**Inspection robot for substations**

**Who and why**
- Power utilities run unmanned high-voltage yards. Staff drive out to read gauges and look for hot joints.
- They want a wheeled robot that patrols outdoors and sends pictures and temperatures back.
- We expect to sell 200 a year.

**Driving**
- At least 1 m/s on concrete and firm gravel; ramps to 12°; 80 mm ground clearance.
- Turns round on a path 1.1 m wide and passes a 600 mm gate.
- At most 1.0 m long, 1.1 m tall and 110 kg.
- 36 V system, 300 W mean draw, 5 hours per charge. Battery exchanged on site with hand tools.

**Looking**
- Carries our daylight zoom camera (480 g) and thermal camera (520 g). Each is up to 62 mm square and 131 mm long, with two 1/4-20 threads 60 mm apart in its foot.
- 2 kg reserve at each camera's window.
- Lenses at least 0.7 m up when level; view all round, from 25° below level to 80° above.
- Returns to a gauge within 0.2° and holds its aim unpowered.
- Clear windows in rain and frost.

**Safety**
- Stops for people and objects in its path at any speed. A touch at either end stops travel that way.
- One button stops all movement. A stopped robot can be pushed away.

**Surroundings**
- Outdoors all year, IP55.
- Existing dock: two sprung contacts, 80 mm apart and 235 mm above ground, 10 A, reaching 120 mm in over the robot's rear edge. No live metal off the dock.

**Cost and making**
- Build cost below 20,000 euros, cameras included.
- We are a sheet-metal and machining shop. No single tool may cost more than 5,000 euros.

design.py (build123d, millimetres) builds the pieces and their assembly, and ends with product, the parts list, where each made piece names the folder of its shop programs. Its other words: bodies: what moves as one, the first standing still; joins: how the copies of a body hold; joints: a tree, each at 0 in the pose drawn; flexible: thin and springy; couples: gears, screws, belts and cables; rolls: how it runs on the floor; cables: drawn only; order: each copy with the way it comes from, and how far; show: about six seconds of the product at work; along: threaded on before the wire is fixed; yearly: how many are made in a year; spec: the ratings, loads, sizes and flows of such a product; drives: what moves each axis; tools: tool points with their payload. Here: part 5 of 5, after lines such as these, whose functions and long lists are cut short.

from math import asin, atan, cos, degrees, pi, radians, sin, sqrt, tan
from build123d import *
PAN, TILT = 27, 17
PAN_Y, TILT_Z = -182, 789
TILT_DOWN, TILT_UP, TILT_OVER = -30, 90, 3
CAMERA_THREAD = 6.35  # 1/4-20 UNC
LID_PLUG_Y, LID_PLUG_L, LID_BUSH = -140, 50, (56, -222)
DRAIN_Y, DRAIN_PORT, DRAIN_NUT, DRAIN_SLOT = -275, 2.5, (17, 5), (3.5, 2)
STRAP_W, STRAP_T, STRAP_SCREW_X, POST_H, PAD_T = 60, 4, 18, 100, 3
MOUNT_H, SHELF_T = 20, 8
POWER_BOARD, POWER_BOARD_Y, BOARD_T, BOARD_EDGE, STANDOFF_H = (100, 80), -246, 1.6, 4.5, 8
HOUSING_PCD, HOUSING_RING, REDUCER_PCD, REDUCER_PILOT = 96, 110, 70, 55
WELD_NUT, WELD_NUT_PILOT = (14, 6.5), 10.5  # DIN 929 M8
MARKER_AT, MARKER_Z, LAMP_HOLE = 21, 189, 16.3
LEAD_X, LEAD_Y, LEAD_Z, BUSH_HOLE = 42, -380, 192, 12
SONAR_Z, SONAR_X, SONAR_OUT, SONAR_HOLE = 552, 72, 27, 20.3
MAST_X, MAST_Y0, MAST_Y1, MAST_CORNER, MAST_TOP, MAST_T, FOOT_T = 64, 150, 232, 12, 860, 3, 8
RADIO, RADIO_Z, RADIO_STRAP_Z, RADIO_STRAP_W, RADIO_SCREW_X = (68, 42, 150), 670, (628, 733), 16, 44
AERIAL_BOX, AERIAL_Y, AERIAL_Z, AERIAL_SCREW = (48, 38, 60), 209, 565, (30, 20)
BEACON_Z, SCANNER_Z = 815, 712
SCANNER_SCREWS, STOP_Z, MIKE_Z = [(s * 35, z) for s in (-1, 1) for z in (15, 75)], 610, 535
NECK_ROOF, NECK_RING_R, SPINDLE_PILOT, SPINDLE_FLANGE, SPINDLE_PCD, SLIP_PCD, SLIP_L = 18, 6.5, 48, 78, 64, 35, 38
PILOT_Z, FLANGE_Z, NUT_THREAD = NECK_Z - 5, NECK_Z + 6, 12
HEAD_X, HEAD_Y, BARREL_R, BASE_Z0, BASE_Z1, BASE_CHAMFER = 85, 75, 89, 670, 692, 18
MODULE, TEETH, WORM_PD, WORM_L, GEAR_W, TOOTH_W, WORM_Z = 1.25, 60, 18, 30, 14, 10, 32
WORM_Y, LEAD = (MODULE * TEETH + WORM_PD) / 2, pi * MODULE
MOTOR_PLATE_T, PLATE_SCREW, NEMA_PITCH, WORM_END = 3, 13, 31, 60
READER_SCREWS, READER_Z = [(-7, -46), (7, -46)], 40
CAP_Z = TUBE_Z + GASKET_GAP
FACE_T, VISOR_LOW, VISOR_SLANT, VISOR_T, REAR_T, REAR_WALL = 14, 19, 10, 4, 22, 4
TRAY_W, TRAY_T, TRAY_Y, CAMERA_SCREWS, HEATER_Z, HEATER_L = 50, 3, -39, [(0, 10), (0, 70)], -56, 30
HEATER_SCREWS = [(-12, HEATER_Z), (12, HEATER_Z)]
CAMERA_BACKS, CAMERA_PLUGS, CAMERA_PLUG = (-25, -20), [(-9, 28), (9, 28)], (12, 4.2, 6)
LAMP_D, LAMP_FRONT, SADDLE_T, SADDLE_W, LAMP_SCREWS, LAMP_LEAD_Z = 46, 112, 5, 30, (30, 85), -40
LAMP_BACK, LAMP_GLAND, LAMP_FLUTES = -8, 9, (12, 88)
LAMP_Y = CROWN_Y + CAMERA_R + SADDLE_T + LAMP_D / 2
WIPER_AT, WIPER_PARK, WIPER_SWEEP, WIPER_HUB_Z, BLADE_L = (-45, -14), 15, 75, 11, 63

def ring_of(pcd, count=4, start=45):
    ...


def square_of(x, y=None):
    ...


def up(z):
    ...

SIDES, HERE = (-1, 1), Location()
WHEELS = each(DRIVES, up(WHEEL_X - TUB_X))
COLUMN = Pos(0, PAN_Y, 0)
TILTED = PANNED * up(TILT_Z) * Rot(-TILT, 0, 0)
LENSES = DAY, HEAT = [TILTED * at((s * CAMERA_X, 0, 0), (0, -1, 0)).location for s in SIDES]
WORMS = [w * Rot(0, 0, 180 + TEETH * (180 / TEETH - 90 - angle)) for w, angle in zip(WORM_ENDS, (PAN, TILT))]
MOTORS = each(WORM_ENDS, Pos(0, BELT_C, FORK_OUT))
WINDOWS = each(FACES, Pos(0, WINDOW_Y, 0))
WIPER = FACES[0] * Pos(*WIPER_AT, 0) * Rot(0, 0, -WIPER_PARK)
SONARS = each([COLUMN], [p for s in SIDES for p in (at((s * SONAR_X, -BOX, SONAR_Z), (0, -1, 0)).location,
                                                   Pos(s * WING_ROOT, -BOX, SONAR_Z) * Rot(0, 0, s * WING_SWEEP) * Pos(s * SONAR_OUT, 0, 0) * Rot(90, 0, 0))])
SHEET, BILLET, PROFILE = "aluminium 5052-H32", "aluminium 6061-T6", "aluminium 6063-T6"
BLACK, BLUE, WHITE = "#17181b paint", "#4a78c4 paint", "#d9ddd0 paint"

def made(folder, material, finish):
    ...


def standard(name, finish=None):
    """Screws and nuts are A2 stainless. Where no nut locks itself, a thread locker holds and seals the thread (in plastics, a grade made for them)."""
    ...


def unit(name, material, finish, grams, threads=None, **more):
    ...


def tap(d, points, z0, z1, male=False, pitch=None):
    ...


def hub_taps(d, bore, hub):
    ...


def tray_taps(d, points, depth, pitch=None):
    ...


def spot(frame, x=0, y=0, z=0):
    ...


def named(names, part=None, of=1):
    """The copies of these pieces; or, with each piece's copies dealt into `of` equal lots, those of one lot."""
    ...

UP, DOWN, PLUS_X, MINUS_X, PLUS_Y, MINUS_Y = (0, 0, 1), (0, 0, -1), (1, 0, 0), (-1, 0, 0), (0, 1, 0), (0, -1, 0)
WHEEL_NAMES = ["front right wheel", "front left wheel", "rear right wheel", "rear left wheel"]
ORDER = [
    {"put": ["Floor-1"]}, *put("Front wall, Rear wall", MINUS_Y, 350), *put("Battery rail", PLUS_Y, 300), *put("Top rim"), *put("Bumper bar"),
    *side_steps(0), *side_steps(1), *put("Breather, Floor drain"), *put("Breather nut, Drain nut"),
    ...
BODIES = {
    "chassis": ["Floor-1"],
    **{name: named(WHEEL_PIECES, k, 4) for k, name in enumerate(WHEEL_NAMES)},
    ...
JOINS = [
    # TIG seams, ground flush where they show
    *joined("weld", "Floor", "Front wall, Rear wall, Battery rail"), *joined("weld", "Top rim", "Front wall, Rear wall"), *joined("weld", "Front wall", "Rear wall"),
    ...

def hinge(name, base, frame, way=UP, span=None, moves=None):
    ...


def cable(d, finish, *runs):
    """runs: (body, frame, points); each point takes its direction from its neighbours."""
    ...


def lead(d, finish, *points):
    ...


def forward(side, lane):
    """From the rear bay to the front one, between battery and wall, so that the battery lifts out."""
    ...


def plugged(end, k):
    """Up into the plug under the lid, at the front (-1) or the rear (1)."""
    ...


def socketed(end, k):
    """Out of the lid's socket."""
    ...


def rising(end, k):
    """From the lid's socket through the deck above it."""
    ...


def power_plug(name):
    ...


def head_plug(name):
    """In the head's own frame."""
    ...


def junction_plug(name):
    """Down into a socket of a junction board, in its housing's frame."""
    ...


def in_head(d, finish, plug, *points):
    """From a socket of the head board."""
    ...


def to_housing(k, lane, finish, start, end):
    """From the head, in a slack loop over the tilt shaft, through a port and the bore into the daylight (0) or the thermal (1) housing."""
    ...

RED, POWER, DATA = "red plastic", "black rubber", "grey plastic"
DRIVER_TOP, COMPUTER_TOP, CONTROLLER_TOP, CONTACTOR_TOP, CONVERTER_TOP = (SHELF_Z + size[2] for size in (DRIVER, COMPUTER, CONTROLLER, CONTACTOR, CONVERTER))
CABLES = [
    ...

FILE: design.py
    *[lead(3, POWER, (s * LEAD_X, k * 398, 156), (s * LEAD_X, k * 388, 155), (s * LEAD_X, -k * LEAD_Y, 164), (s * LEAD_X, -k * LEAD_Y, 176), (s * LEAD_X, k * 362, LEAD_Z - 2), (s * LEAD_X, k * 345, LEAD_Z - 2),
           (s * LEAD_X, k * 312, LEAD_Z - 2), (s * LEAD_X, k * 297, LEAD_Z - 2),
           *([(s * 44, 266, 182), power_plug(f"rear {side} edge")] if k > 0 else
             [(s * 56, -280, 204), (s * 58, -250, 245), (s * 52, -212, 290), (s * 46, -150, 299), *forward(s, 2.5)[::-1], (s * 48, 150, 297), (s * 50, 212, 245), (s * 46, 236, 185), power_plug(f"front {side} edge")]))
      for k in SIDES for s, side in zip(SIDES, ("right", "left"))],  # contact edges
    *[lead(3, POWER, (s * 162, -407, MARKER_Z), (s * 145, -388, 190), (s * 90, LEAD_Y, LEAD_Z), (s * 70, LEAD_Y, LEAD_Z), (s * 54, LEAD_Y, LEAD_Z), (s * LEAD_X, -365, LEAD_Z + 2), (s * LEAD_X, -345, LEAD_Z + 2),
           (s * LEAD_X, -312, LEAD_Z + 2), (s * LEAD_X, -297, LEAD_Z + 2), (s * 36, -286, 212), (s * 3 + 26, -280, 237), (s * 3 + 26, -254, 241), (s * 3 + 26, -250, CONTROLLER_TOP)) for s in SIDES],  # marker lamps
    # To the lid's plugs
    lead(5, DATA, (20, -205, CONTROLLER_TOP), (16, -190, 262), (6, -146, 292), *plugged(-1, 0)),  # sonars and front fan
    lead(5, POWER, power_plug("head"), (-30, 212, 215), (-46, 175, 300), (-46, 146, 320), *forward(-1, 4), (-36, -134, 302), (-14, -138, 294), *plugged(-1, 2)),  # both rails of the head
    lead(5, DATA, (-26, -205, COMPUTER_TOP), (-20, -196, 278), (-4, -152, 294), *plugged(-1, 4)),  # Ethernet and RS-485 for the head
    *[lead(d, DATA, (x, -172, COMPUTER_TOP), (x - 2, -160, 280), (s * 40, -138, 262 + 15 * lane), *forward(s, lane)[::-1], (s * 36, 134, 280 + 5 * lane), (s * 14, 138, 293), *plugged(1, k))
      for d, x, s, lane, k in ((4, -36, -1, 2, 2), (4, -42, -1, 3, 3), (3, -14, 1, 3.5, 6))],  # scanner, radio and microphone
    *[lead(d, POWER, power_plug(name), (x, y, 215), (x / 2, 170, 278), *plugged(1, k))
      for d, name, x, y, k in ((3, "mast", -11, 210, 4), (4, "stop button", 28, 212, 0), (3, "lamp", -12, 262, 5), (3, "fan", -20, 262, 1))],  # mast supply, stop button, status lamp, rear fan
    # From the lid's sockets
    *[lead(3, POWER, *socketed(k, 1), (-k * 22, k * 165, 414), (-k * 52, k * 210, 406), *[(-k * LID_BUSH[0], -k * LID_BUSH[1], z) for z in (388, 370)], (-k * 46, k * 228, 358), (-k * 30, k * 232, 358)) for k in SIDES],  # fans
    *[lead(2.5, DATA, *rising(-1, k), (x * 0.35, -205, 540), (x * 0.85, -222, SONAR_Z), spot(SONARS[n], z=-22)) for k, n, x in ((0, 3, 120), (3, 1, -120), (5, 0, -72), (6, 2, 72))],  # sonars
    *[lead(5, colour, *rising(-1, k), (x, PAN_Y, PILOT_Z - SLIP_L)) for colour, k, x in ((POWER, 2, -3), (DATA, 4, 3))],  # rails and data to the slip ring
    lead(4, DATA, *rising(1, 2), (-4, 188, 700), (0, 210, SCANNER_Z + 41), (0, MAST_Y1, SCANNER_Z + 45)),  # scanner
    lead(4, DATA, *rising(1, 3), (-3, 176, 630), (0, 166, RADIO_Z - 3), (0, MAST_Y0, RADIO_Z - 2)),  # radio
    lead(3, POWER, *rising(1, 4), (5, 176, 630), (5, 166, RADIO_Z - 4), (4, MAST_Y0, RADIO_Z - 2)),  # mast supply, to the radio
    lead(3, POWER, (-4, MAST_Y0, RADIO_Z - 1), (-6, 170, RADIO_Z + 6), (4, 205, SCANNER_Z + 38), (4, MAST_Y1, SCANNER_Z + 45)),  # and on to the scanner
    lead(4, POWER, *rising(1, 0), (4, 176, 575), (2, 172, STOP_Z - 12), (0, 185, STOP_Z)),  # stop button, both channels
    lead(3, POWER, *rising(1, 5), (14, 170, 560), (16, 180, 760), (4, 184, BEACON_Z - 8), (0, 170, BEACON_Z)),  # status lamp
    lead(3, DATA, *rising(1, 6), (0, 192, MIKE_Z - 8), (0, 208, MIKE_Z)),  # microphone
    *[lead(3, POWER, (s * 4, MAST_Y0, RADIO_Z + 3), (s * 14, 168, RADIO_Z - 4), (s * 36, 190, 600), (s * 46, AERIAL_Y - 8, AERIAL_Z + 2), (s * 68, AERIAL_Y - 8, AERIAL_Z), (s * 86, AERIAL_Y - 2, AERIAL_Z + 8), (s * 88, AERIAL_Y, AERIAL_Z + 22)) for s in SIDES],  # aerials
    # In the head; the leads pass over the board bracket, and are tied to it
    in_head(3, POWER, "inlet", (58, -35.5, 765), (48, -34, 769), (30, -24, 767), (11, -5, 760), (0, 1.5, 744), (0, 1.5, PILOT_Z + 9)),
    in_head(3, POWER, "pan motor", (58, 15, 764), (48, 18, 767), (34, 16, 765), (21, 16, 761), (16, 25.3, 760)),
    in_head(3, POWER, "tilt motor", (62, -53, 764), (62, -57, 780), (54, -56, 792), (41, -50, 794), (28.7, -WORM_Y, 794)),
    in_head(3, DATA, "pan ring", (63, -61, 734), (63, -62, 754), (56, -62, 765), (42, -60, 766), (31, -52, 755), (24, -43, 740), (12, -40, 736)),
    in_head(3, DATA, "tilt ring", (62, 21, 734), (62, 22, 756), (57, 22, 769), (44, 21, 772), (28, 15, 769), (12, 13, 761), (-4, 17, 755), (-22, 22, 757), (-29, 31, 766), (-29, 35, 777)),
    *[to_housing(k, -1, POWER, [head_plug(name), *way], [(s * 35, -2, -14), (s * 34, 0, -60), (s * 28, 0, -88), (s * 14, 0, -101), *junction_plug("inlet")])
      for k, s, name, way in ((0, 1, "daylight", [(58, -18, 764), (48, -25, 766)]), (1, -1, "thermal", [(61, -7, 763), (59, -22, 769)]))],  # supply of both housings
    *[to_housing(k, 1, DATA, [(-1.6 * s, -2, PILOT_Z + 9), (-1.6 * s, -2, 746), (14, -12 + 2 * s, 760), (34 - 2 * s, -30, 767)],
                 [(s * 34, 4, -14), (s * 33, 17, back - 12), (s * 22, 26, back - 24), (s * 11, 28, back - 18), (s * 9, 28, back - 3)]) for k, s, back in zip((0, 1), (1, -1), CAMERA_BACKS)],  # Ethernet of both cameras
    # From the junction boards
    *[cable(3, POWER, ("cameras", lens, [(s * 9, 28, back - 3), (s * 9, 28, back - 20), (s * 4, 25, -74), (1, 12, -89), *junction_plug("camera")])) for s, lens, back in zip(SIDES, LENSES, CAMERA_BACKS)],  # cameras
    *[cable(3, POWER, ("cameras", lens, [(14, 6, HEATER_Z - HEATER_L / 2), (14, 6, -80), (13, 1, -89), *junction_plug("heater")])) for lens in LENSES],  # heaters
    cable(3, POWER, ("cameras", DAY, [(*WIPER_AT, CAP_Z - 46), (*WIPER_AT, 40), (-43, -12, -30), (-34, -4, -68), (-14, 0, -80), *junction_plug("wiper")])),  # wiper and its sensor
    cable(5, POWER, ("cameras", DAY, [(0, LAMP_Y, LAMP_BACK - LAMP_GLAND), (0, LAMP_Y - 5, LAMP_BACK - 23), (0, 100, LAMP_LEAD_Z), (0, 92, LAMP_LEAD_Z), (0, 79, LAMP_LEAD_Z), (0, 73, LAMP_LEAD_Z), (-4, 58, -54),
                                      (-10, 40, -80), (-11, 18, -91), *junction_plug("lamp")])),  # spot lamp
]


product = {
    "name": "Four-wheel substation inspection robot",
    "yearly": 200,
    "pieces": {
        "Floor": made("floor", SHEET, BLACK),
        "Front wall": made("front_wall", SHEET, BLACK),
        "Rear wall": made("rear_wall", SHEET, BLACK),
        "Top rim": made("top_rim", SHEET, BLACK),
        "Battery rail": made("battery_rail", PROFILE, BLACK),
        "Side plate": made("side_plate", BILLET, "aluminium"),
        "Bulkhead": made("bulkhead", BILLET, "aluminium"),
        "Frame cleat": made("frame_cleat", PROFILE, "aluminium"),
        "Lap washer": standard("ISO7089 M6"),
        "Lap screw": standard("ISO7380 M6x20"),
        "Frame screw": standard("ISO10642 M5x20"),
        "Breather": unit("pressure vent M12 x 1.5, IP67", "stainless steel", "stainless steel", 9, tap(12, [(0, 0)], 0, -9, True, 1.5)),
        "Breather nut": unit("panel nut M12 x 1.5", "brass", "nickel", 2, tap(12, [(0, 0)], 0, 3, False, 1.5)),
        "Floor drain": unit("one-way drain plug M12 x 1.5, IP66, with cross holes in its thread", "stainless steel", "stainless steel", 11, tap(12, [(0, 0)], 0, -9, True, 1.5)),
        "Drain nut": unit("castellated panel nut M12 x 1.5, for drain plugs", "brass", "nickel", 5, tap(12, [(0, 0)], 0, DRAIN_NUT[1], False, 1.5)),
        "Bearing housing": made("bearing_housing", BILLET, "aluminium"),
        "Housing O-ring": standard("ORING 110x2"),

        "Housing screw": standard("ISO4762 M6x20 with sealing ring"),
        "Reducer screw": standard("ISO4762 M5x60 with sealing ring"),
        "Axle bearing inner": standard("BEARING 6205"),
        "Axle bearing outer": standard("BEARING 6205"),
        "Axle spacer": made("axle_spacer", "free-cutting steel 11SMnPb30", "zinc steel"),
        "Housing circlip": unit("internal circlip DIN 472 52 x 2", "spring steel", "blackened steel", 8, flexible=True),
        "Axle circlip": unit("external circlip DIN 471 25 x 1.2", "spring steel", "blackened steel", 2, flexible=True),
        "Axle seal": unit("rotary shaft seal 30 x 47 x 7, type AS, nbr", "rubber", "black rubber", 16),
        "Axle": made("axle", "alloy steel 42CrMo4", "zinc steel"),
        "Reducer key": unit("parallel key DIN 6885 A 6 x 6 x 25", "steel", "steel", 7),
        "Hub key": unit("key steel 8 x 7, cut 16 long with round ends", "steel", "steel", 6),
        "Gear motor": unit("servo gear motor 36 V 200 W, 3000 rpm, right-angle planetary 40:1, hollow output 20, with encoder and spring brake 0.55 N m", "aluminium and steel", "dark grey paint", 2600, tap(5, ring_of(REDUCER_PCD), 0, -14)),
        "Gear motor output": unit("servo gear motor 36 V 200 W, 3000 rpm, right-angle planetary 40:1, hollow output 20, with encoder and spring brake 0.55 N m", "steel", "steel", 280),
        "Wheel hub": made("wheel_hub", "steel C45", "zinc steel"),
        "Axle washer": unit("heavy washer DIN 7349, 17 x 40 x 6", "steel", "#b5a45c paint", 48),
        "Axle nut": standard("ISO7040 M16", "#b5a45c paint"),
        "Rim half": made("rim_half", "steel DC01", "#f2f3f5 paint"),
        "Tyre": unit("pneumatic tyre 3.50-6, ribbed, with inner tube, 320 x 80, 150 kg", "rubber", "black rubber", 1500),
        "Tyre valve": unit("rubber valve of the inner tube, for an 8.5 hole, with cap", "rubber", "black rubber", 8),
        "Rim nut": unit("hexagon weld nut DIN 929 M8", "mild steel", "#f2f3f5 paint", 6, tap(8, [(0, 0)], -0.9, WELD_NUT[1])),
        "Wheel bolt": standard("ISO4017 M8x20"),
        "Front bumper plate": made("front_bumper_plate", SHEET, BLACK),
        "Rear bumper plate": made("rear_bumper_plate", SHEET, BLACK),
        "Bumper shell": made("bumper_shell", SHEET, BLACK),
        "Bumper rib": made("bumper_rib", SHEET, BLACK),
        "Bumper gusset": made("bumper_gusset", SHEET, BLACK),
        "Bumper bar": made("bumper_bar", PROFILE, BLACK),
        "Bumper bolt": standard("ISO4762 M8x16", "blackened steel"),
        "Front left edge": unit("safety contact edge 22 x 18 x 265 ahead of its upright rail, normally closed, opens within 2 mm", "rubber on aluminium", "black rubber", 190),
        "Front right edge": unit("safety contact edge 22 x 18 x 265 ahead of its upright rail, normally closed, opens within 2 mm", "rubber on aluminium", "black rubber", 190),
        "Rear left edge": unit("safety contact edge 22 x 18 x 235 ahead of its upright rail, normally closed, opens within 2 mm", "rubber on aluminium", "black rubber", 170),
        "Rear right edge": unit("safety contact edge 22 x 18 x 235 ahead of its upright rail, normally closed, opens within 2 mm", "rubber on aluminium", "black rubber", 170),
        "Front plate bush": unit("sealing grommet for a 12 hole in a 4 mm wall", "rubber", "black rubber", 1),
        "Rear plate bush": unit("sealing grommet for a 12 hole in a 6 mm wall", "rubber", "black rubber", 1),
        "Wall bush": unit("sealing grommet for a 12 hole in a 3 mm wall", "rubber", "black rubber", 1),
        "Edge screw": standard("ISO7380 M4x10", "blackened steel"),
        "Marker lamp": unit("LED marker lamp 24 V 1 W, M16 x 1.5, IP67", "polycarbonate", "white plastic", 10, tap(16, [(0, 0)], 0, -12, True, 1.5)),
        "Battery": unit("battery LiFePO4 36 V 50 Ah in a flame-retardant box with a carrying strap, with BMS protection, thermistor and two fused one-way charge ports", "cells in ABS V0", "#30343a plastic", 18000),
        "Battery strap": made("battery_strap", SHEET, "aluminium"),
        "Battery pad": made("battery_pad", "foam", "black rubber"),
        "Strap post": unit("hexagon standoff M5 x 100, male-female", "zinc steel", "zinc steel", 42, tap(5, [(0, 0)], 0, -10, True) + tap(5, [(0, 0)], POST_H, POST_H - 10)),
        "Strap screw": standard("ISO4762 M5x12"),
        "Rubber mount": unit("rubber buffer 20 x 20, with an M6 stud of 18 and an M6 hole of 6", "rubber", "black rubber", 20, tap(6, [(0, 0)], 0, 6) + tap(6, [(0, 0)], MOUNT_H, MOUNT_H + 18, True)),
        "Floor seal": unit("bonded seal M6, 6.7 x 11 x 1, nitrile", "zinc steel", "zinc steel", 0.4),
        "Floor screw": standard("ISO7380 M6x10"),
        "Front shelf": made("front_shelf", "phenolic laminate", "#8a5a2b plastic"),
        "Rear shelf": made("rear_shelf", "phenolic laminate", "#8a5a2b plastic"),
        "Shelf nut": standard("ISO7040 M6"),
        "Servo driver": unit("servo driver 24-60 V, 10 A, 25 A peak, CANopen, with two-channel safe torque off, travel-limit inputs, ramp and braking-current limits, brake output and brake-release input", "aluminium", "dark grey paint", 280),
        "Computer": unit("fanless computer 24 V 25 W with Ethernet switch and video server", "aluminium", "aluminium", 850),
        "Motion controller": unit("motion controller 24 V 4 W with inertial unit, CAN and sonar inputs", "aluminium", "dark grey paint", 300),
        "Contactor": unit("DC contactor 48 V 100 A with mirror contact, coil 24 V 4 W", "PBT", "black plastic", 190),
        "Converter": unit("DC/DC converter 36 V to 24 V 240 W", "aluminium", "aluminium", 330),
        "Distribution block": unit("two-pole distribution block 100 A, 7 terminals a pole to 10 mm2, with cover", "brass in PA6 V0", "grey plastic", 130),
        "Distribution screw": standard("ISO4762 M4x10"),
        "Module screw": standard("ISO4762 M4x10"),
        "Power board": made("power_board", "FR4", "green plastic"),
        "Head board": made("head_board", "FR4", "green plastic"),
        "Board standoff": unit("hexagon standoff M3 x 8, male-female", "brass", "brass", 1.5, tap(3, [(0, 0)], 0, -6, True) + tap(3, [(0, 0)], STANDOFF_H, STANDOFF_H - 6)),
        "Board screw": standard("ISO4762 M3x6"),
        "Board bracket": made("board_bracket", SHEET, "aluminium"),
        "Board bracket screw": standard("ISO7380 M4x8"),
        "Bracket standoff": standard("STANDOFF M3x6"),
        "Junction board": made("junction_board", "FR4", "green plastic"),
        "Tray standoff": standard("STANDOFF M3x8"),
        "Junction screw": standard("ISO4762 M3x6"),
        "Charging socket": unit("circular charging socket 22 mm, 2 poles 20 A, keyed, with cap, IP67", "zinc", "nickel", 45, tap(22, [(0, 0)], 0, -14, True, 1.5)),
        "Main fuse": unit("panel fuse holder 22 mm with a slow 10 x 38 fuse, 125 V DC 30 A, IP65", "PBT", "black plastic", 35, tap(22, [(0, 0)], 0, -14, True, 1.5)),
        "Control fuse": unit("panel fuse holder 22 mm with a slow 10 x 38 fuse, 125 V DC 6 A, IP65", "PBT", "black plastic", 35, tap(22, [(0, 0)], 0, -14, True, 1.5)),
        "Key switch": unit("key switch 22 mm, 48 V 10 A, IP65, its key withdrawn", "PA6", "black plastic", 60, tap(22, [(0, 0)], 0, -14, True, 1.5)),
        "Reset button": unit("push button 22 mm, momentary, 1 NO 24 V 3 A, IP65", "PA6", "black plastic", 35, tap(22, [(0, 0)], 0, -14, True, 1.5)),
        "Brake release": unit("push button 22 mm, momentary, shrouded, 1 NO and 2 positive-opening NC, 48 V 3 A, IP65", "PA6", "black plastic", 55, tap(22, [(0, 0)], 0, -14, True, 1.5)),
        "Panel seal": unit("flat seal 22 x 28 x 1, nbr", "rubber", "black rubber", 0.3),
        "Panel nut": unit("panel nut M22 x 1.5", "PA6", "grey plastic", 3, tap(22, [(0, 0)], 0, 5, False, 1.5)),
        "Charging block": made("charging_block", "acetal (POM)", "black plastic"),
        "Block O-ring": standard("ORING 28x2"),
        "Charging contact": made("charging_contact", "copper", "nickel"),
        "Contact screw": standard("ISO10642 M6x40 with sealing ring"),
        "Contact post": made("contact_post", "brass C360", "nickel"),
        "Contact lug": unit("insulated ring lug for an M6 stud and 2.5 mm2", "copper, tinned", "tin", 2),
        "Contact washer": unit("spring lock washer DIN 127 B for M6, pressed flat", "stainless steel", "stainless steel", 0.8),
        "Contact nut": standard("ISO7040 M6"),
        "Block screw": standard("ISO4762 M4x12 with sealing ring"),
        "Lid gasket": made("lid_gasket", "rubber EPDM", "black rubber"),
        "Bay lid": made("bay_lid", SHEET, BLACK),
        "Deck bridge": made("deck_bridge", SHEET, BLACK),
        "Fan collar": made("fan_collar", SHEET, BLACK),
        "Fan cowl": made("fan_cowl", SHEET, BLACK),
        "Lid washer": standard("ISO7089 M6"),
        "Lid nut": standard("CLINCH M6"),
        "Lid screw": unit("hex bolt with flange DIN 6921, M6 x 16, A2, 10 mm across flats", "stainless steel 304", "blackened steel", 7, tap(6, [(0, 0)], 0, -16, True)),
        "Clinch nut": standard("CLINCH M6"),
        "Fan": unit("axial fan 60 x 60 x 25, 24 V 2 W, IP55, with guard and filter", "PBT", "black plastic", 65),
        "Fan screw": standard("ISO4762 M4x35"),
        "Lid socket": unit("circular panel socket M23, 26 ways 8 A, shielded, keyed, potted leads, IP67, M25 x 1.5 foot", "zinc", "nickel", 55, tap(25, [(0, 0)], 0, -8, True, 1.5) + tap(23, [(0, 0)], 6, 18, True, 1)),
        "Lid plug": unit("circular cable plug M23, 26 ways 8 A, shielded, keyed, with a knurled ring", "zinc", "nickel", 85, tap(23, [(0, 0)], 6, 18, False, 1)),
        "Lid bush": unit("sealing grommet for a 12 hole in a 4 mm wall", "rubber", "black rubber", 1),
        "Deck bush": unit("cable bush 30, bore 24, 22 long", "rubber", "black rubber", 7),
        "Deck cover": made("deck_cover", SHEET, BLUE),
        "End screw": standard("ISO7380 M4x6", "blackened steel"),
        "Side screw": standard("ISO7380 M4x6", "blackened steel"),
        "Handle": made("handle", BILLET, "polished aluminium"),
        "Handle screw": standard("ISO7380 M6x16"),
        "Front deck plate": made("front_deck_plate", BILLET, "aluminium"),
        "Rear deck plate": made("rear_deck_plate", BILLET, "aluminium"),
        "Deck plate screw": standard("ISO10642 M6x20"),
        "Hatch rail": made("hatch_rail", PROFILE, BLACK),
        "Hatch": made("hatch", SHEET, BLUE),
        "Hatch liner": made("hatch_liner", SHEET, BLUE),
        "Hatch seal": made("hatch_seal", "foam", "black rubber"),
        "Star knob": unit("star knob 32, M6x10 stud, DIN 6336", "PA6, glass-filled", "black plastic", 15, tap(6, [(0, 0)], 0, -10, True, 1)),
        "Box bottom": made("box_bottom", SHEET, WHITE),
        "Box top": made("box_top", SHEET, WHITE),
        "Box front": made("box_front", SHEET, WHITE),
        "Box back": made("box_back", SHEET, WHITE),
        "Box cover": made("box_cover", SHEET, WHITE),
        "Cover gasket": made("cover_gasket", "foam", "black rubber"),
        "Cover standoff": standard("STANDOFF M4x4"),
        "Cover screw": standard("ISO10642 M4x8 with sealing ring"),
        "Box pad": made("box_pad", "rubber EPDM", "black rubber"),
        "Box washer": standard("ISO7089 M6"),
        "Box screw": standard("ISO4762 M6x12"),
        "Sonar bezel": unit("ultrasonic sensor 40 kHz 12 V, snap-in 20, IP67", "ABS", "#2b3040 plastic", 4),
        "Sonar head": unit("ultrasonic sensor 40 kHz 12 V, snap-in 20, IP67", "aluminium", "white plastic", 10),
        "Mast shell": made("mast_shell", SHEET, BLACK),
        "Mast back": made("mast_back", SHEET, BLACK),
        "Mast foot": made("mast_foot", SHEET, BLACK),
        "Mast cap": made("mast_cap", SHEET, BLACK),
        "Foot screw": standard("ISO10642 M6x16"),
        "Mast screw": standard("ISO7380 M4x8"),
        "Mast back nut": standard("CLINCH M4"),
        "Mast nut": standard("CLINCH M4"),
        "Radio": unit("outdoor wireless bridge 802.11n, 24 V 8 W", "ASA", "black plastic", 350),
        "Radio strap": made("radio_strap", SHEET, BLACK),
        "Radio screw": standard("ISO7380 M4x8"),
        "Right aerial bracket": made("right_aerial_bracket", SHEET, BLACK),
        "Left aerial bracket": made("left_aerial_bracket", SHEET, BLACK),
        "Aerial": unit("whip aerial 5 GHz, M12 x 1.5 foot", "stainless steel", "stainless steel", 40, tap(12, [(0, 0)], 0, -8, True, 1.5)),
        "Aerial nut": unit("panel nut M12 x 1.5", "brass", "nickel", 2, tap(12, [(0, 0)], 0, 3, False, 1.5)),
        "Bracket screw": standard("ISO7380 M4x8"),
        "Scanner": unit("laser scanner 270 degrees, 50 m, 24 V 8 W, IP67", "aluminium", "#d5d9dc paint", 1000, tap(5, SCANNER_SCREWS, 0, 9)),
        "Scanner optics": unit("laser scanner 270 degrees, 50 m, 24 V 8 W, IP67", "polycarbonate", "black plastic", 100),
        "Scanner screw": standard("ISO4762 M5x10"),
        "Stop button": unit("mushroom stop switch IP65, 22 mm, latching, 2 NC 24 V 3 A", "PA6", "yellow plastic", 42, tap(22, [(0, 0)], 0, -13, True, 1.5)),
        "Stop button head": unit("mushroom stop switch IP65, 22 mm, latching, 2 NC 24 V 3 A", "PA6", "red plastic", 14),
        "Status lamp": unit("LED signal lamp 16 mm, 24 V 0.5 W, IP67", "polycarbonate", "white plastic", 10, tap(16, [(0, 0)], 0, -12, True, 1.5)),
        "Microphone": unit("outdoor microphone 12 V, M16 x 1.5", "aluminium", "black plastic", 25, tap(16, [(0, 0)], 0, -12, True, 1.5)),
        "Lamp nut": unit("panel nut M16 x 1.5", "brass", "nickel", 3, tap(16, [(0, 0)], 0, 3, False, 1.5)),
        "Neck": made("neck", BILLET, WHITE),
        "Neck screw": standard("ISO4762 M6x16 with sealing ring"),
        "Port screw": standard("ISO7380 M4x6 with sealing ring"),
        "Spindle": made("spindle", "stainless steel 303", "stainless steel"),
        "Spindle screw": standard("ISO10642 M5x16"),
        "Neck O-ring": unit("O-ring NBR, 158 bore, 2 cord, laid in a square groove", "rubber", "black rubber", 2),
        "Spindle O-ring": standard("ORING 48x2"),
        "Slip ring": unit("capsule slip ring 22 mm, 18 ways 2 A, with two Ethernet channels, potted leads, IP65", "ABS", "black plastic", 25),
        "Slip ring rotor": unit("capsule slip ring 22 mm, 18 ways 2 A, with two Ethernet channels, potted leads, IP65", "ABS", "black plastic", 6),
        "Slip ring O-ring": standard("ORING 20x2"),
        "Slip ring screw": standard("ISO4762 M3x6"),
        "Head base": made("head_base", BILLET, WHITE),
        "Pan seal": unit("rotary shaft seal 35 x 52 x 7, type AS, nbr", "rubber", "black rubber", 18),
        "Pan circlip": unit("internal circlip DIN 472 47 x 1.75", "spring steel", "blackened steel", 6, flexible=True),
        "Head bearing outer": unit("ball bearing 6906-2RS, 30 x 47 x 9", "bearing steel", "steel", 28),
        "Head bearing inner": unit("ball bearing 6906-2RS, 30 x 47 x 9", "bearing steel", "steel", 17),
        "Long spacer": made("long_spacer", "free-cutting steel 11SMnPb30", "zinc steel"),
        "Short spacer": made("short_spacer", "free-cutting steel 11SMnPb30", "zinc steel"),
        "Wheel shim": unit("shim ring 30 x 42 x 0.5, steel, DIN 988", "steel", "steel", 2.7),
        "Lock nut": unit("self-locking shaft nut M30 x 1.5 with a nylon ring", "steel", "steel", 58, tap(30, [(0, 0)], 0, 10.9, False, 1.5)),
        "Wave washer": unit("wave spring washer for bearing 6906, 46.6 x 39.2 x 0.5, four waves, 3.3 free, 150 N at 1.7", "spring steel", "blackened steel", 2, flexible=True),
        "Worm wheel": unit("stock worm wheel with throat, module 1.25, 60 teeth, for a one-start right-hand worm of 18, bore 30 H7 with keyway", "phosphor bronze", "bronze", 370),
        "Wheel key": unit("key steel 8 x 7, cut 14 long with round ends", "steel", "steel", 5),
        "Encoder ring": unit("magnetic encoder ring and reader 51, bore 30, absolute 18 bit", "steel", "blackened steel", 55),
        "Worm fork": made("worm_fork", BILLET, "aluminium"),
        "Fork screw": standard("ISO4762 M4x14"),
        "Fork dowel": standard("ISO2338 4x14"),
        "Worm": made("worm", "alloy steel 42CrMo4", "steel"),
        "Worm bearing inner": standard("BEARING 608"),
        "Worm bearing outer": standard("BEARING 608"),
        "Worm shim": unit("shim ring 16 x 22 x 0.5, steel, DIN 988", "steel", "steel", 0.7),
        "Motor plate": made("motor_plate", SHEET, "aluminium"),
        "Motor plate screw": standard("ISO7380 M4x12"),
        "Stepper": unit("hybrid stepper motor NEMA 17, 40 long, 0.42 N m at 1.7 A, shaft 5 with a flat", "laminated steel", "black paint", 275, tap(3, square_of(NEMA_PITCH / 2), 0, -4.5)),
        "Stepper shaft": unit("hybrid stepper motor NEMA 17, 40 long, 0.42 N m at 1.7 A, shaft 5 with a flat", "steel", "steel", 8),
        "Stepper screw": standard("ISO4762 M3x6"),
        "Worm pulley": unit("timing pulley GT2, 40 teeth, 6 mm belt, bore 8", "aluminium", "aluminium", 15, hub_taps(4, 8, 18)),
        "Motor pulley": unit("timing pulley GT2, 20 teeth, 6 mm belt, bore 5", "aluminium", "aluminium", 6, hub_taps(3, 5, 16)),
        "Belt": unit("timing belt round-tooth 2 mm, 6 wide, endless, 158 long, 79 teeth", "rubber", "black rubber", 1.2, flexible=True),
        "Worm pulley screw": standard("ISO4026 M4x5"),
        "Motor pulley screw": standard("ISO4026 M3x5"),
        "Encoder reader": unit("magnetic encoder ring and reader 51, bore 30, absolute 18 bit", "aluminium", "black plastic", 12),
        "Reader post": unit("hexagon standoff M3 x 40, male-female", "brass", "brass", 8, tap(3, [(0, 0)], 0, -6, True) + tap(3, [(0, 0)], READER_Z, READER_Z - 6)),
        "Reader screw": standard("ISO4762 M3x12"),
        "Right cheek": made("right_cheek", BILLET, WHITE),
        "Left cheek": made("left_cheek", BILLET, WHITE),
        "Hood": made("hood", PROFILE, WHITE),
        "Tilt seal": unit("rotary shaft seal 40 x 52 x 7, type AS, nbr", "rubber", "black rubber", 14),
        "Base gasket": made("base_gasket", "foam", "black rubber"),
        "Hood gasket": made("hood_gasket", "rubber EPDM", "black rubber"),
        "Cheek screw": standard("ISO10642 M5x25 with sealing ring", WHITE),
        "Cheek dowel": standard("ISO2338 4x14"),
        "Hood screw": standard("ISO10642 M4x20 with sealing ring", WHITE),
        "Head cover": made("head_cover", BILLET, WHITE),
        "Head cover gasket": made("head_cover_gasket", "foam", "black rubber"),
        "Head cover nut": standard("CLINCH M4"),
        "Head cover screw": standard("ISO4762 M4x25 with sealing ring"),
        "Head vent": unit("pressure vent M12 x 1.5, IP67", "stainless steel", "stainless steel", 9, tap(12, [(0, 0)], 0, -9, True, 1.5)),
        "Desiccant": unit("silica gel pack 15 g, 64 x 20 x 18, self-adhesive", "silica gel in PP", "white plastic", 18),
        "Purge screw": standard("ISO7380 M4x6 with sealing ring"),
        "Tilt shaft": made("tilt_shaft", "stainless steel 303", "stainless steel"),
        "Tilt key": unit("parallel key DIN 6885 A 8 x 7 x 18", "steel", "steel", 7),
        "Tilt hub": made("tilt_hub", BILLET, "aluminium"),
        "Tilt hub screw": standard("ISO10642 M5x16"),
        "Shaft screw": standard("ISO10642 M4x12"),
        "Stop pin": standard("ISO2338 6x14"),
        "V-ring": unit("V-ring VA 75, nbr", "rubber", "black rubber", 10),
        "Hub O-ring": standard("ORING 41x2"),
        "Daylight tube": made("daylight_tube", PROFILE, WHITE),
        "Thermal tube": made("thermal_tube", PROFILE, WHITE),
        "Daylight cap": made("daylight_cap", BILLET, WHITE),
        "Thermal cap": made("thermal_cap", BILLET, WHITE),
        "Rear cap": made("rear_cap", BILLET, WHITE),
        "Cap gasket": made("cap_gasket", "rubber EPDM", "black rubber"),
        "Front cap screw": standard("ISO4762 M4x20 with sealing ring"),
        "Rear cap screw": standard("ISO4762 M4x25 with sealing ring"),
        "Daylight bezel": made("daylight_bezel", BILLET, BLACK),
        "Thermal bezel": made("thermal_bezel", BILLET, BLACK),
        "Glass gasket": made("glass_gasket", "rubber EPDM", "black rubber"),
        "Germanium gasket": made("germanium_gasket", "rubber EPDM", "black rubber"),
        "Bezel screw": standard("ISO4762 M3x10 with sealing ring"),
        "Glass window": unit("coated borosilicate window 70 x 6, stepped to 62 over 3", "glass", "clear", 46),
        "Germanium window": unit("hard-coated germanium window 55 x 3", "germanium", "#b9bccb paint", 38),
        "Camera tray": made("camera_tray", SHEET, "aluminium"),
        "Tray screw": standard("ISO4026 M4x12"),
        "Zoom camera": unit("network zoom camera 1080p, 30x, 12 V 6 W", "aluminium and glass", "black plastic", 480, tray_taps(CAMERA_THREAD, CAMERA_SCREWS, 9, 1.27)),
        "Thermal camera": unit("thermal camera 640 x 480, motor focus, 12 V 5 W", "aluminium and germanium", "dark grey paint", 520, tray_taps(CAMERA_THREAD, CAMERA_SCREWS, 9, 1.27)),
        "Camera plug": unit("keyed crimp plug, 8 ways at 1.25, 1 A", "PBT", "white plastic", 0.3),
        "Heater": unit("PTC heater with blower 24 V 10 W, with thermostat and thermal fuse", "PBT", "black plastic", 55, tray_taps(4, HEATER_SCREWS, 7)),
        "Camera screw": unit("button head screw 1/4-20 UNC, 3/8 long", "stainless steel 304", "stainless steel", 4, tap(CAMERA_THREAD, [(0, 0)], 0, -9.5, True, 1.27)),
        "Heater screw": standard("ISO7380 M4x8"),
        "Lamp saddle": made("lamp_saddle", PROFILE, WHITE),
        "Spot lamp": unit("LED spot lamp 24 V 9 W, IP67", "aluminium", "#cfd6d2 paint", 220, [dict(male=False, d=4, pitch=0.7, to=[0, 10 - LAMP_D / 2, z], **{"from": [0, -LAMP_D / 2, z]}) for z in LAMP_SCREWS]),
        "Spot lamp lens": unit("LED spot lamp 24 V 9 W, IP67", "polycarbonate", "white plastic", 5),
        "Lamp screw": standard("ISO4762 M4x20 with sealing ring"),
        "Lead bush": unit("sealing bush 9 for a 5 mm cable", "rubber", "black rubber", 1),
        "Sunshield": made("sunshield", SHEET, WHITE),
        "Shield washer": standard("NYLON M4"),
        "Shield screw": standard("ISO7380 M4x8"),
        "Wiper motor": unit("wiper gear motor 16 mm, 24 V 1.5 W, 20 rpm, 0.2 N m, with sealed M8 nose and position sensor", "steel", "steel", 38, tap(8, [(0, 0)], 0, -FACE_T, True)),
        "Wiper shaft": unit("wiper gear motor 16 mm, 24 V 1.5 W, 20 rpm, 0.2 N m, with sealed M8 nose and position sensor", "stainless steel", "stainless steel", 4),
        "Wiper hub": made("wiper_hub", BILLET, BLACK),
        "Wiper arm": {**made("wiper_arm", "stainless spring steel 301", "blackened steel"), "flexible": True},
        "Arm screw": standard("ISO7380 M3x6", "blackened steel"),
        "Blade clip": unit("wiper blade 63 long with a steel back, rocking on its middle clip", "stainless steel", "blackened steel", 1),
        "Wiper blade": unit("wiper blade 63 long with a steel back, rocking on its middle clip", "rubber", "black rubber", 2),
        "Wiper screw": standard("ISO4026 M3x4"),
    },
    "bodies": BODIES,
    "joins": JOINS,
    "joints": [
        *[hinge(name, "chassis", Pos(wheel.position), PLUS_X) for name, wheel in zip(WHEEL_NAMES, WHEELS)],
        hinge("pan", "chassis", COLUMN * up(BASE_Z1), moves="head"),
        hinge("tilt", "head", TILTED, MINUS_X, [TILT_DOWN - TILT, TILT_UP - TILT], "cameras"),
        *[hinge(f"{name} {part}", "head", frames[k]) for k, name in enumerate(("pan", "tilt")) for part, frames in (("worm", WORMS), ("rotor", MOTORS))],
        hinge("wiper", "cameras", WIPER, DOWN, [0, WIPER_SWEEP]),
    ],
    "couples": [c for k, name in enumerate(("pan", "tilt")) for c in (
        {"follows": f"{name} worm", "drive": name, "ratio": -TEETH, "between": [f"Worm-{k + 1}", f"Worm wheel-{k + 1}"]},
        {"follows": f"{name} rotor", "drive": f"{name} worm", "between": [f"Motor pulley-{k + 1}", f"Worm pulley-{k + 1}"], "belt": f"Belt-{k + 1}"})],
    # Wheels: 0.64 N m x 40 x 0.9. Head: x 120 x 0.45, from 0.14 N m (pan, at 1200 rpm) and 0.17 (tilt, the belt's steady load); 0.24 at the peak.
    # Slopes of 15 degrees at most. Going down one with the payload, the rear wheels lift at 370 N of braking. The drivers ramp at 1 m/s2 (360 N) and brake with no more
    # than the rated 23 N m, as the spring brakes do: the front pair then gives 290 N at most, so no stop tips it.
    # The greased worms lock themselves (lead angle 4 degrees), so the head has no brakes.
    "drives": [
        *[{"joint": name, "by": named("Gear motor, Gear motor output", k, 4), "rated": 23, "peak": 46, "speed": 396, "brake": True} for k, name in enumerate(WHEEL_NAMES)],
        {"joint": "pan", "by": ["Stepper-1", "Stepper shaft-1"], "rated": 7.5, "peak": 13, "speed": 60},
        {"joint": "tilt", "by": ["Stepper-2", "Stepper shaft-2"], "rated": 9, "peak": 13, "speed": 30},
        {"joint": "wiper", "by": ["Wiper motor-1", "Wiper shaft-1"], "rated": 0.2, "peak": 0.4, "speed": 120},
    ],
    # The instruments are the only real payload; 2 kg more at each window is a reserve.
    "tools": [{"on": cap, "at": spot(window), "payload_kg": 2} for cap, window in zip(("Daylight cap-1", "Thermal cap-1"), WINDOWS)],
    "rolls": {"along": [0, -1, 0], "wheels": [[name, f"Tyre-{k + 1}"] for k, name in enumerate(WHEEL_NAMES)]},
    "cables": CABLES,
    "order": ORDER,
    "show": [
        {"move": {"roll": 600, "pan": -PAN, "tilt": -TILT}, "seconds": 1.5},
        {"move": {"pan": 63, "tilt": 45}, "seconds": 2},
        {"move": {"wiper": WIPER_SWEEP}, "seconds": 0.6},
        {"move": {"wiper": 0}, "seconds": 0.6},
        {"move": {"pan": -87, "tilt": -35}, "seconds": 2.7},
        {"move": {"roll": 0, "pan": 0, "tilt": 0}, "seconds": 1.6},
    ],
    "spec": {"grams": 98000, "volts": 36, "watts": 300, "run_hours": 5, "ip": 55, "hot": {"Heater-1": 45, "Heater-2": 45}},
}
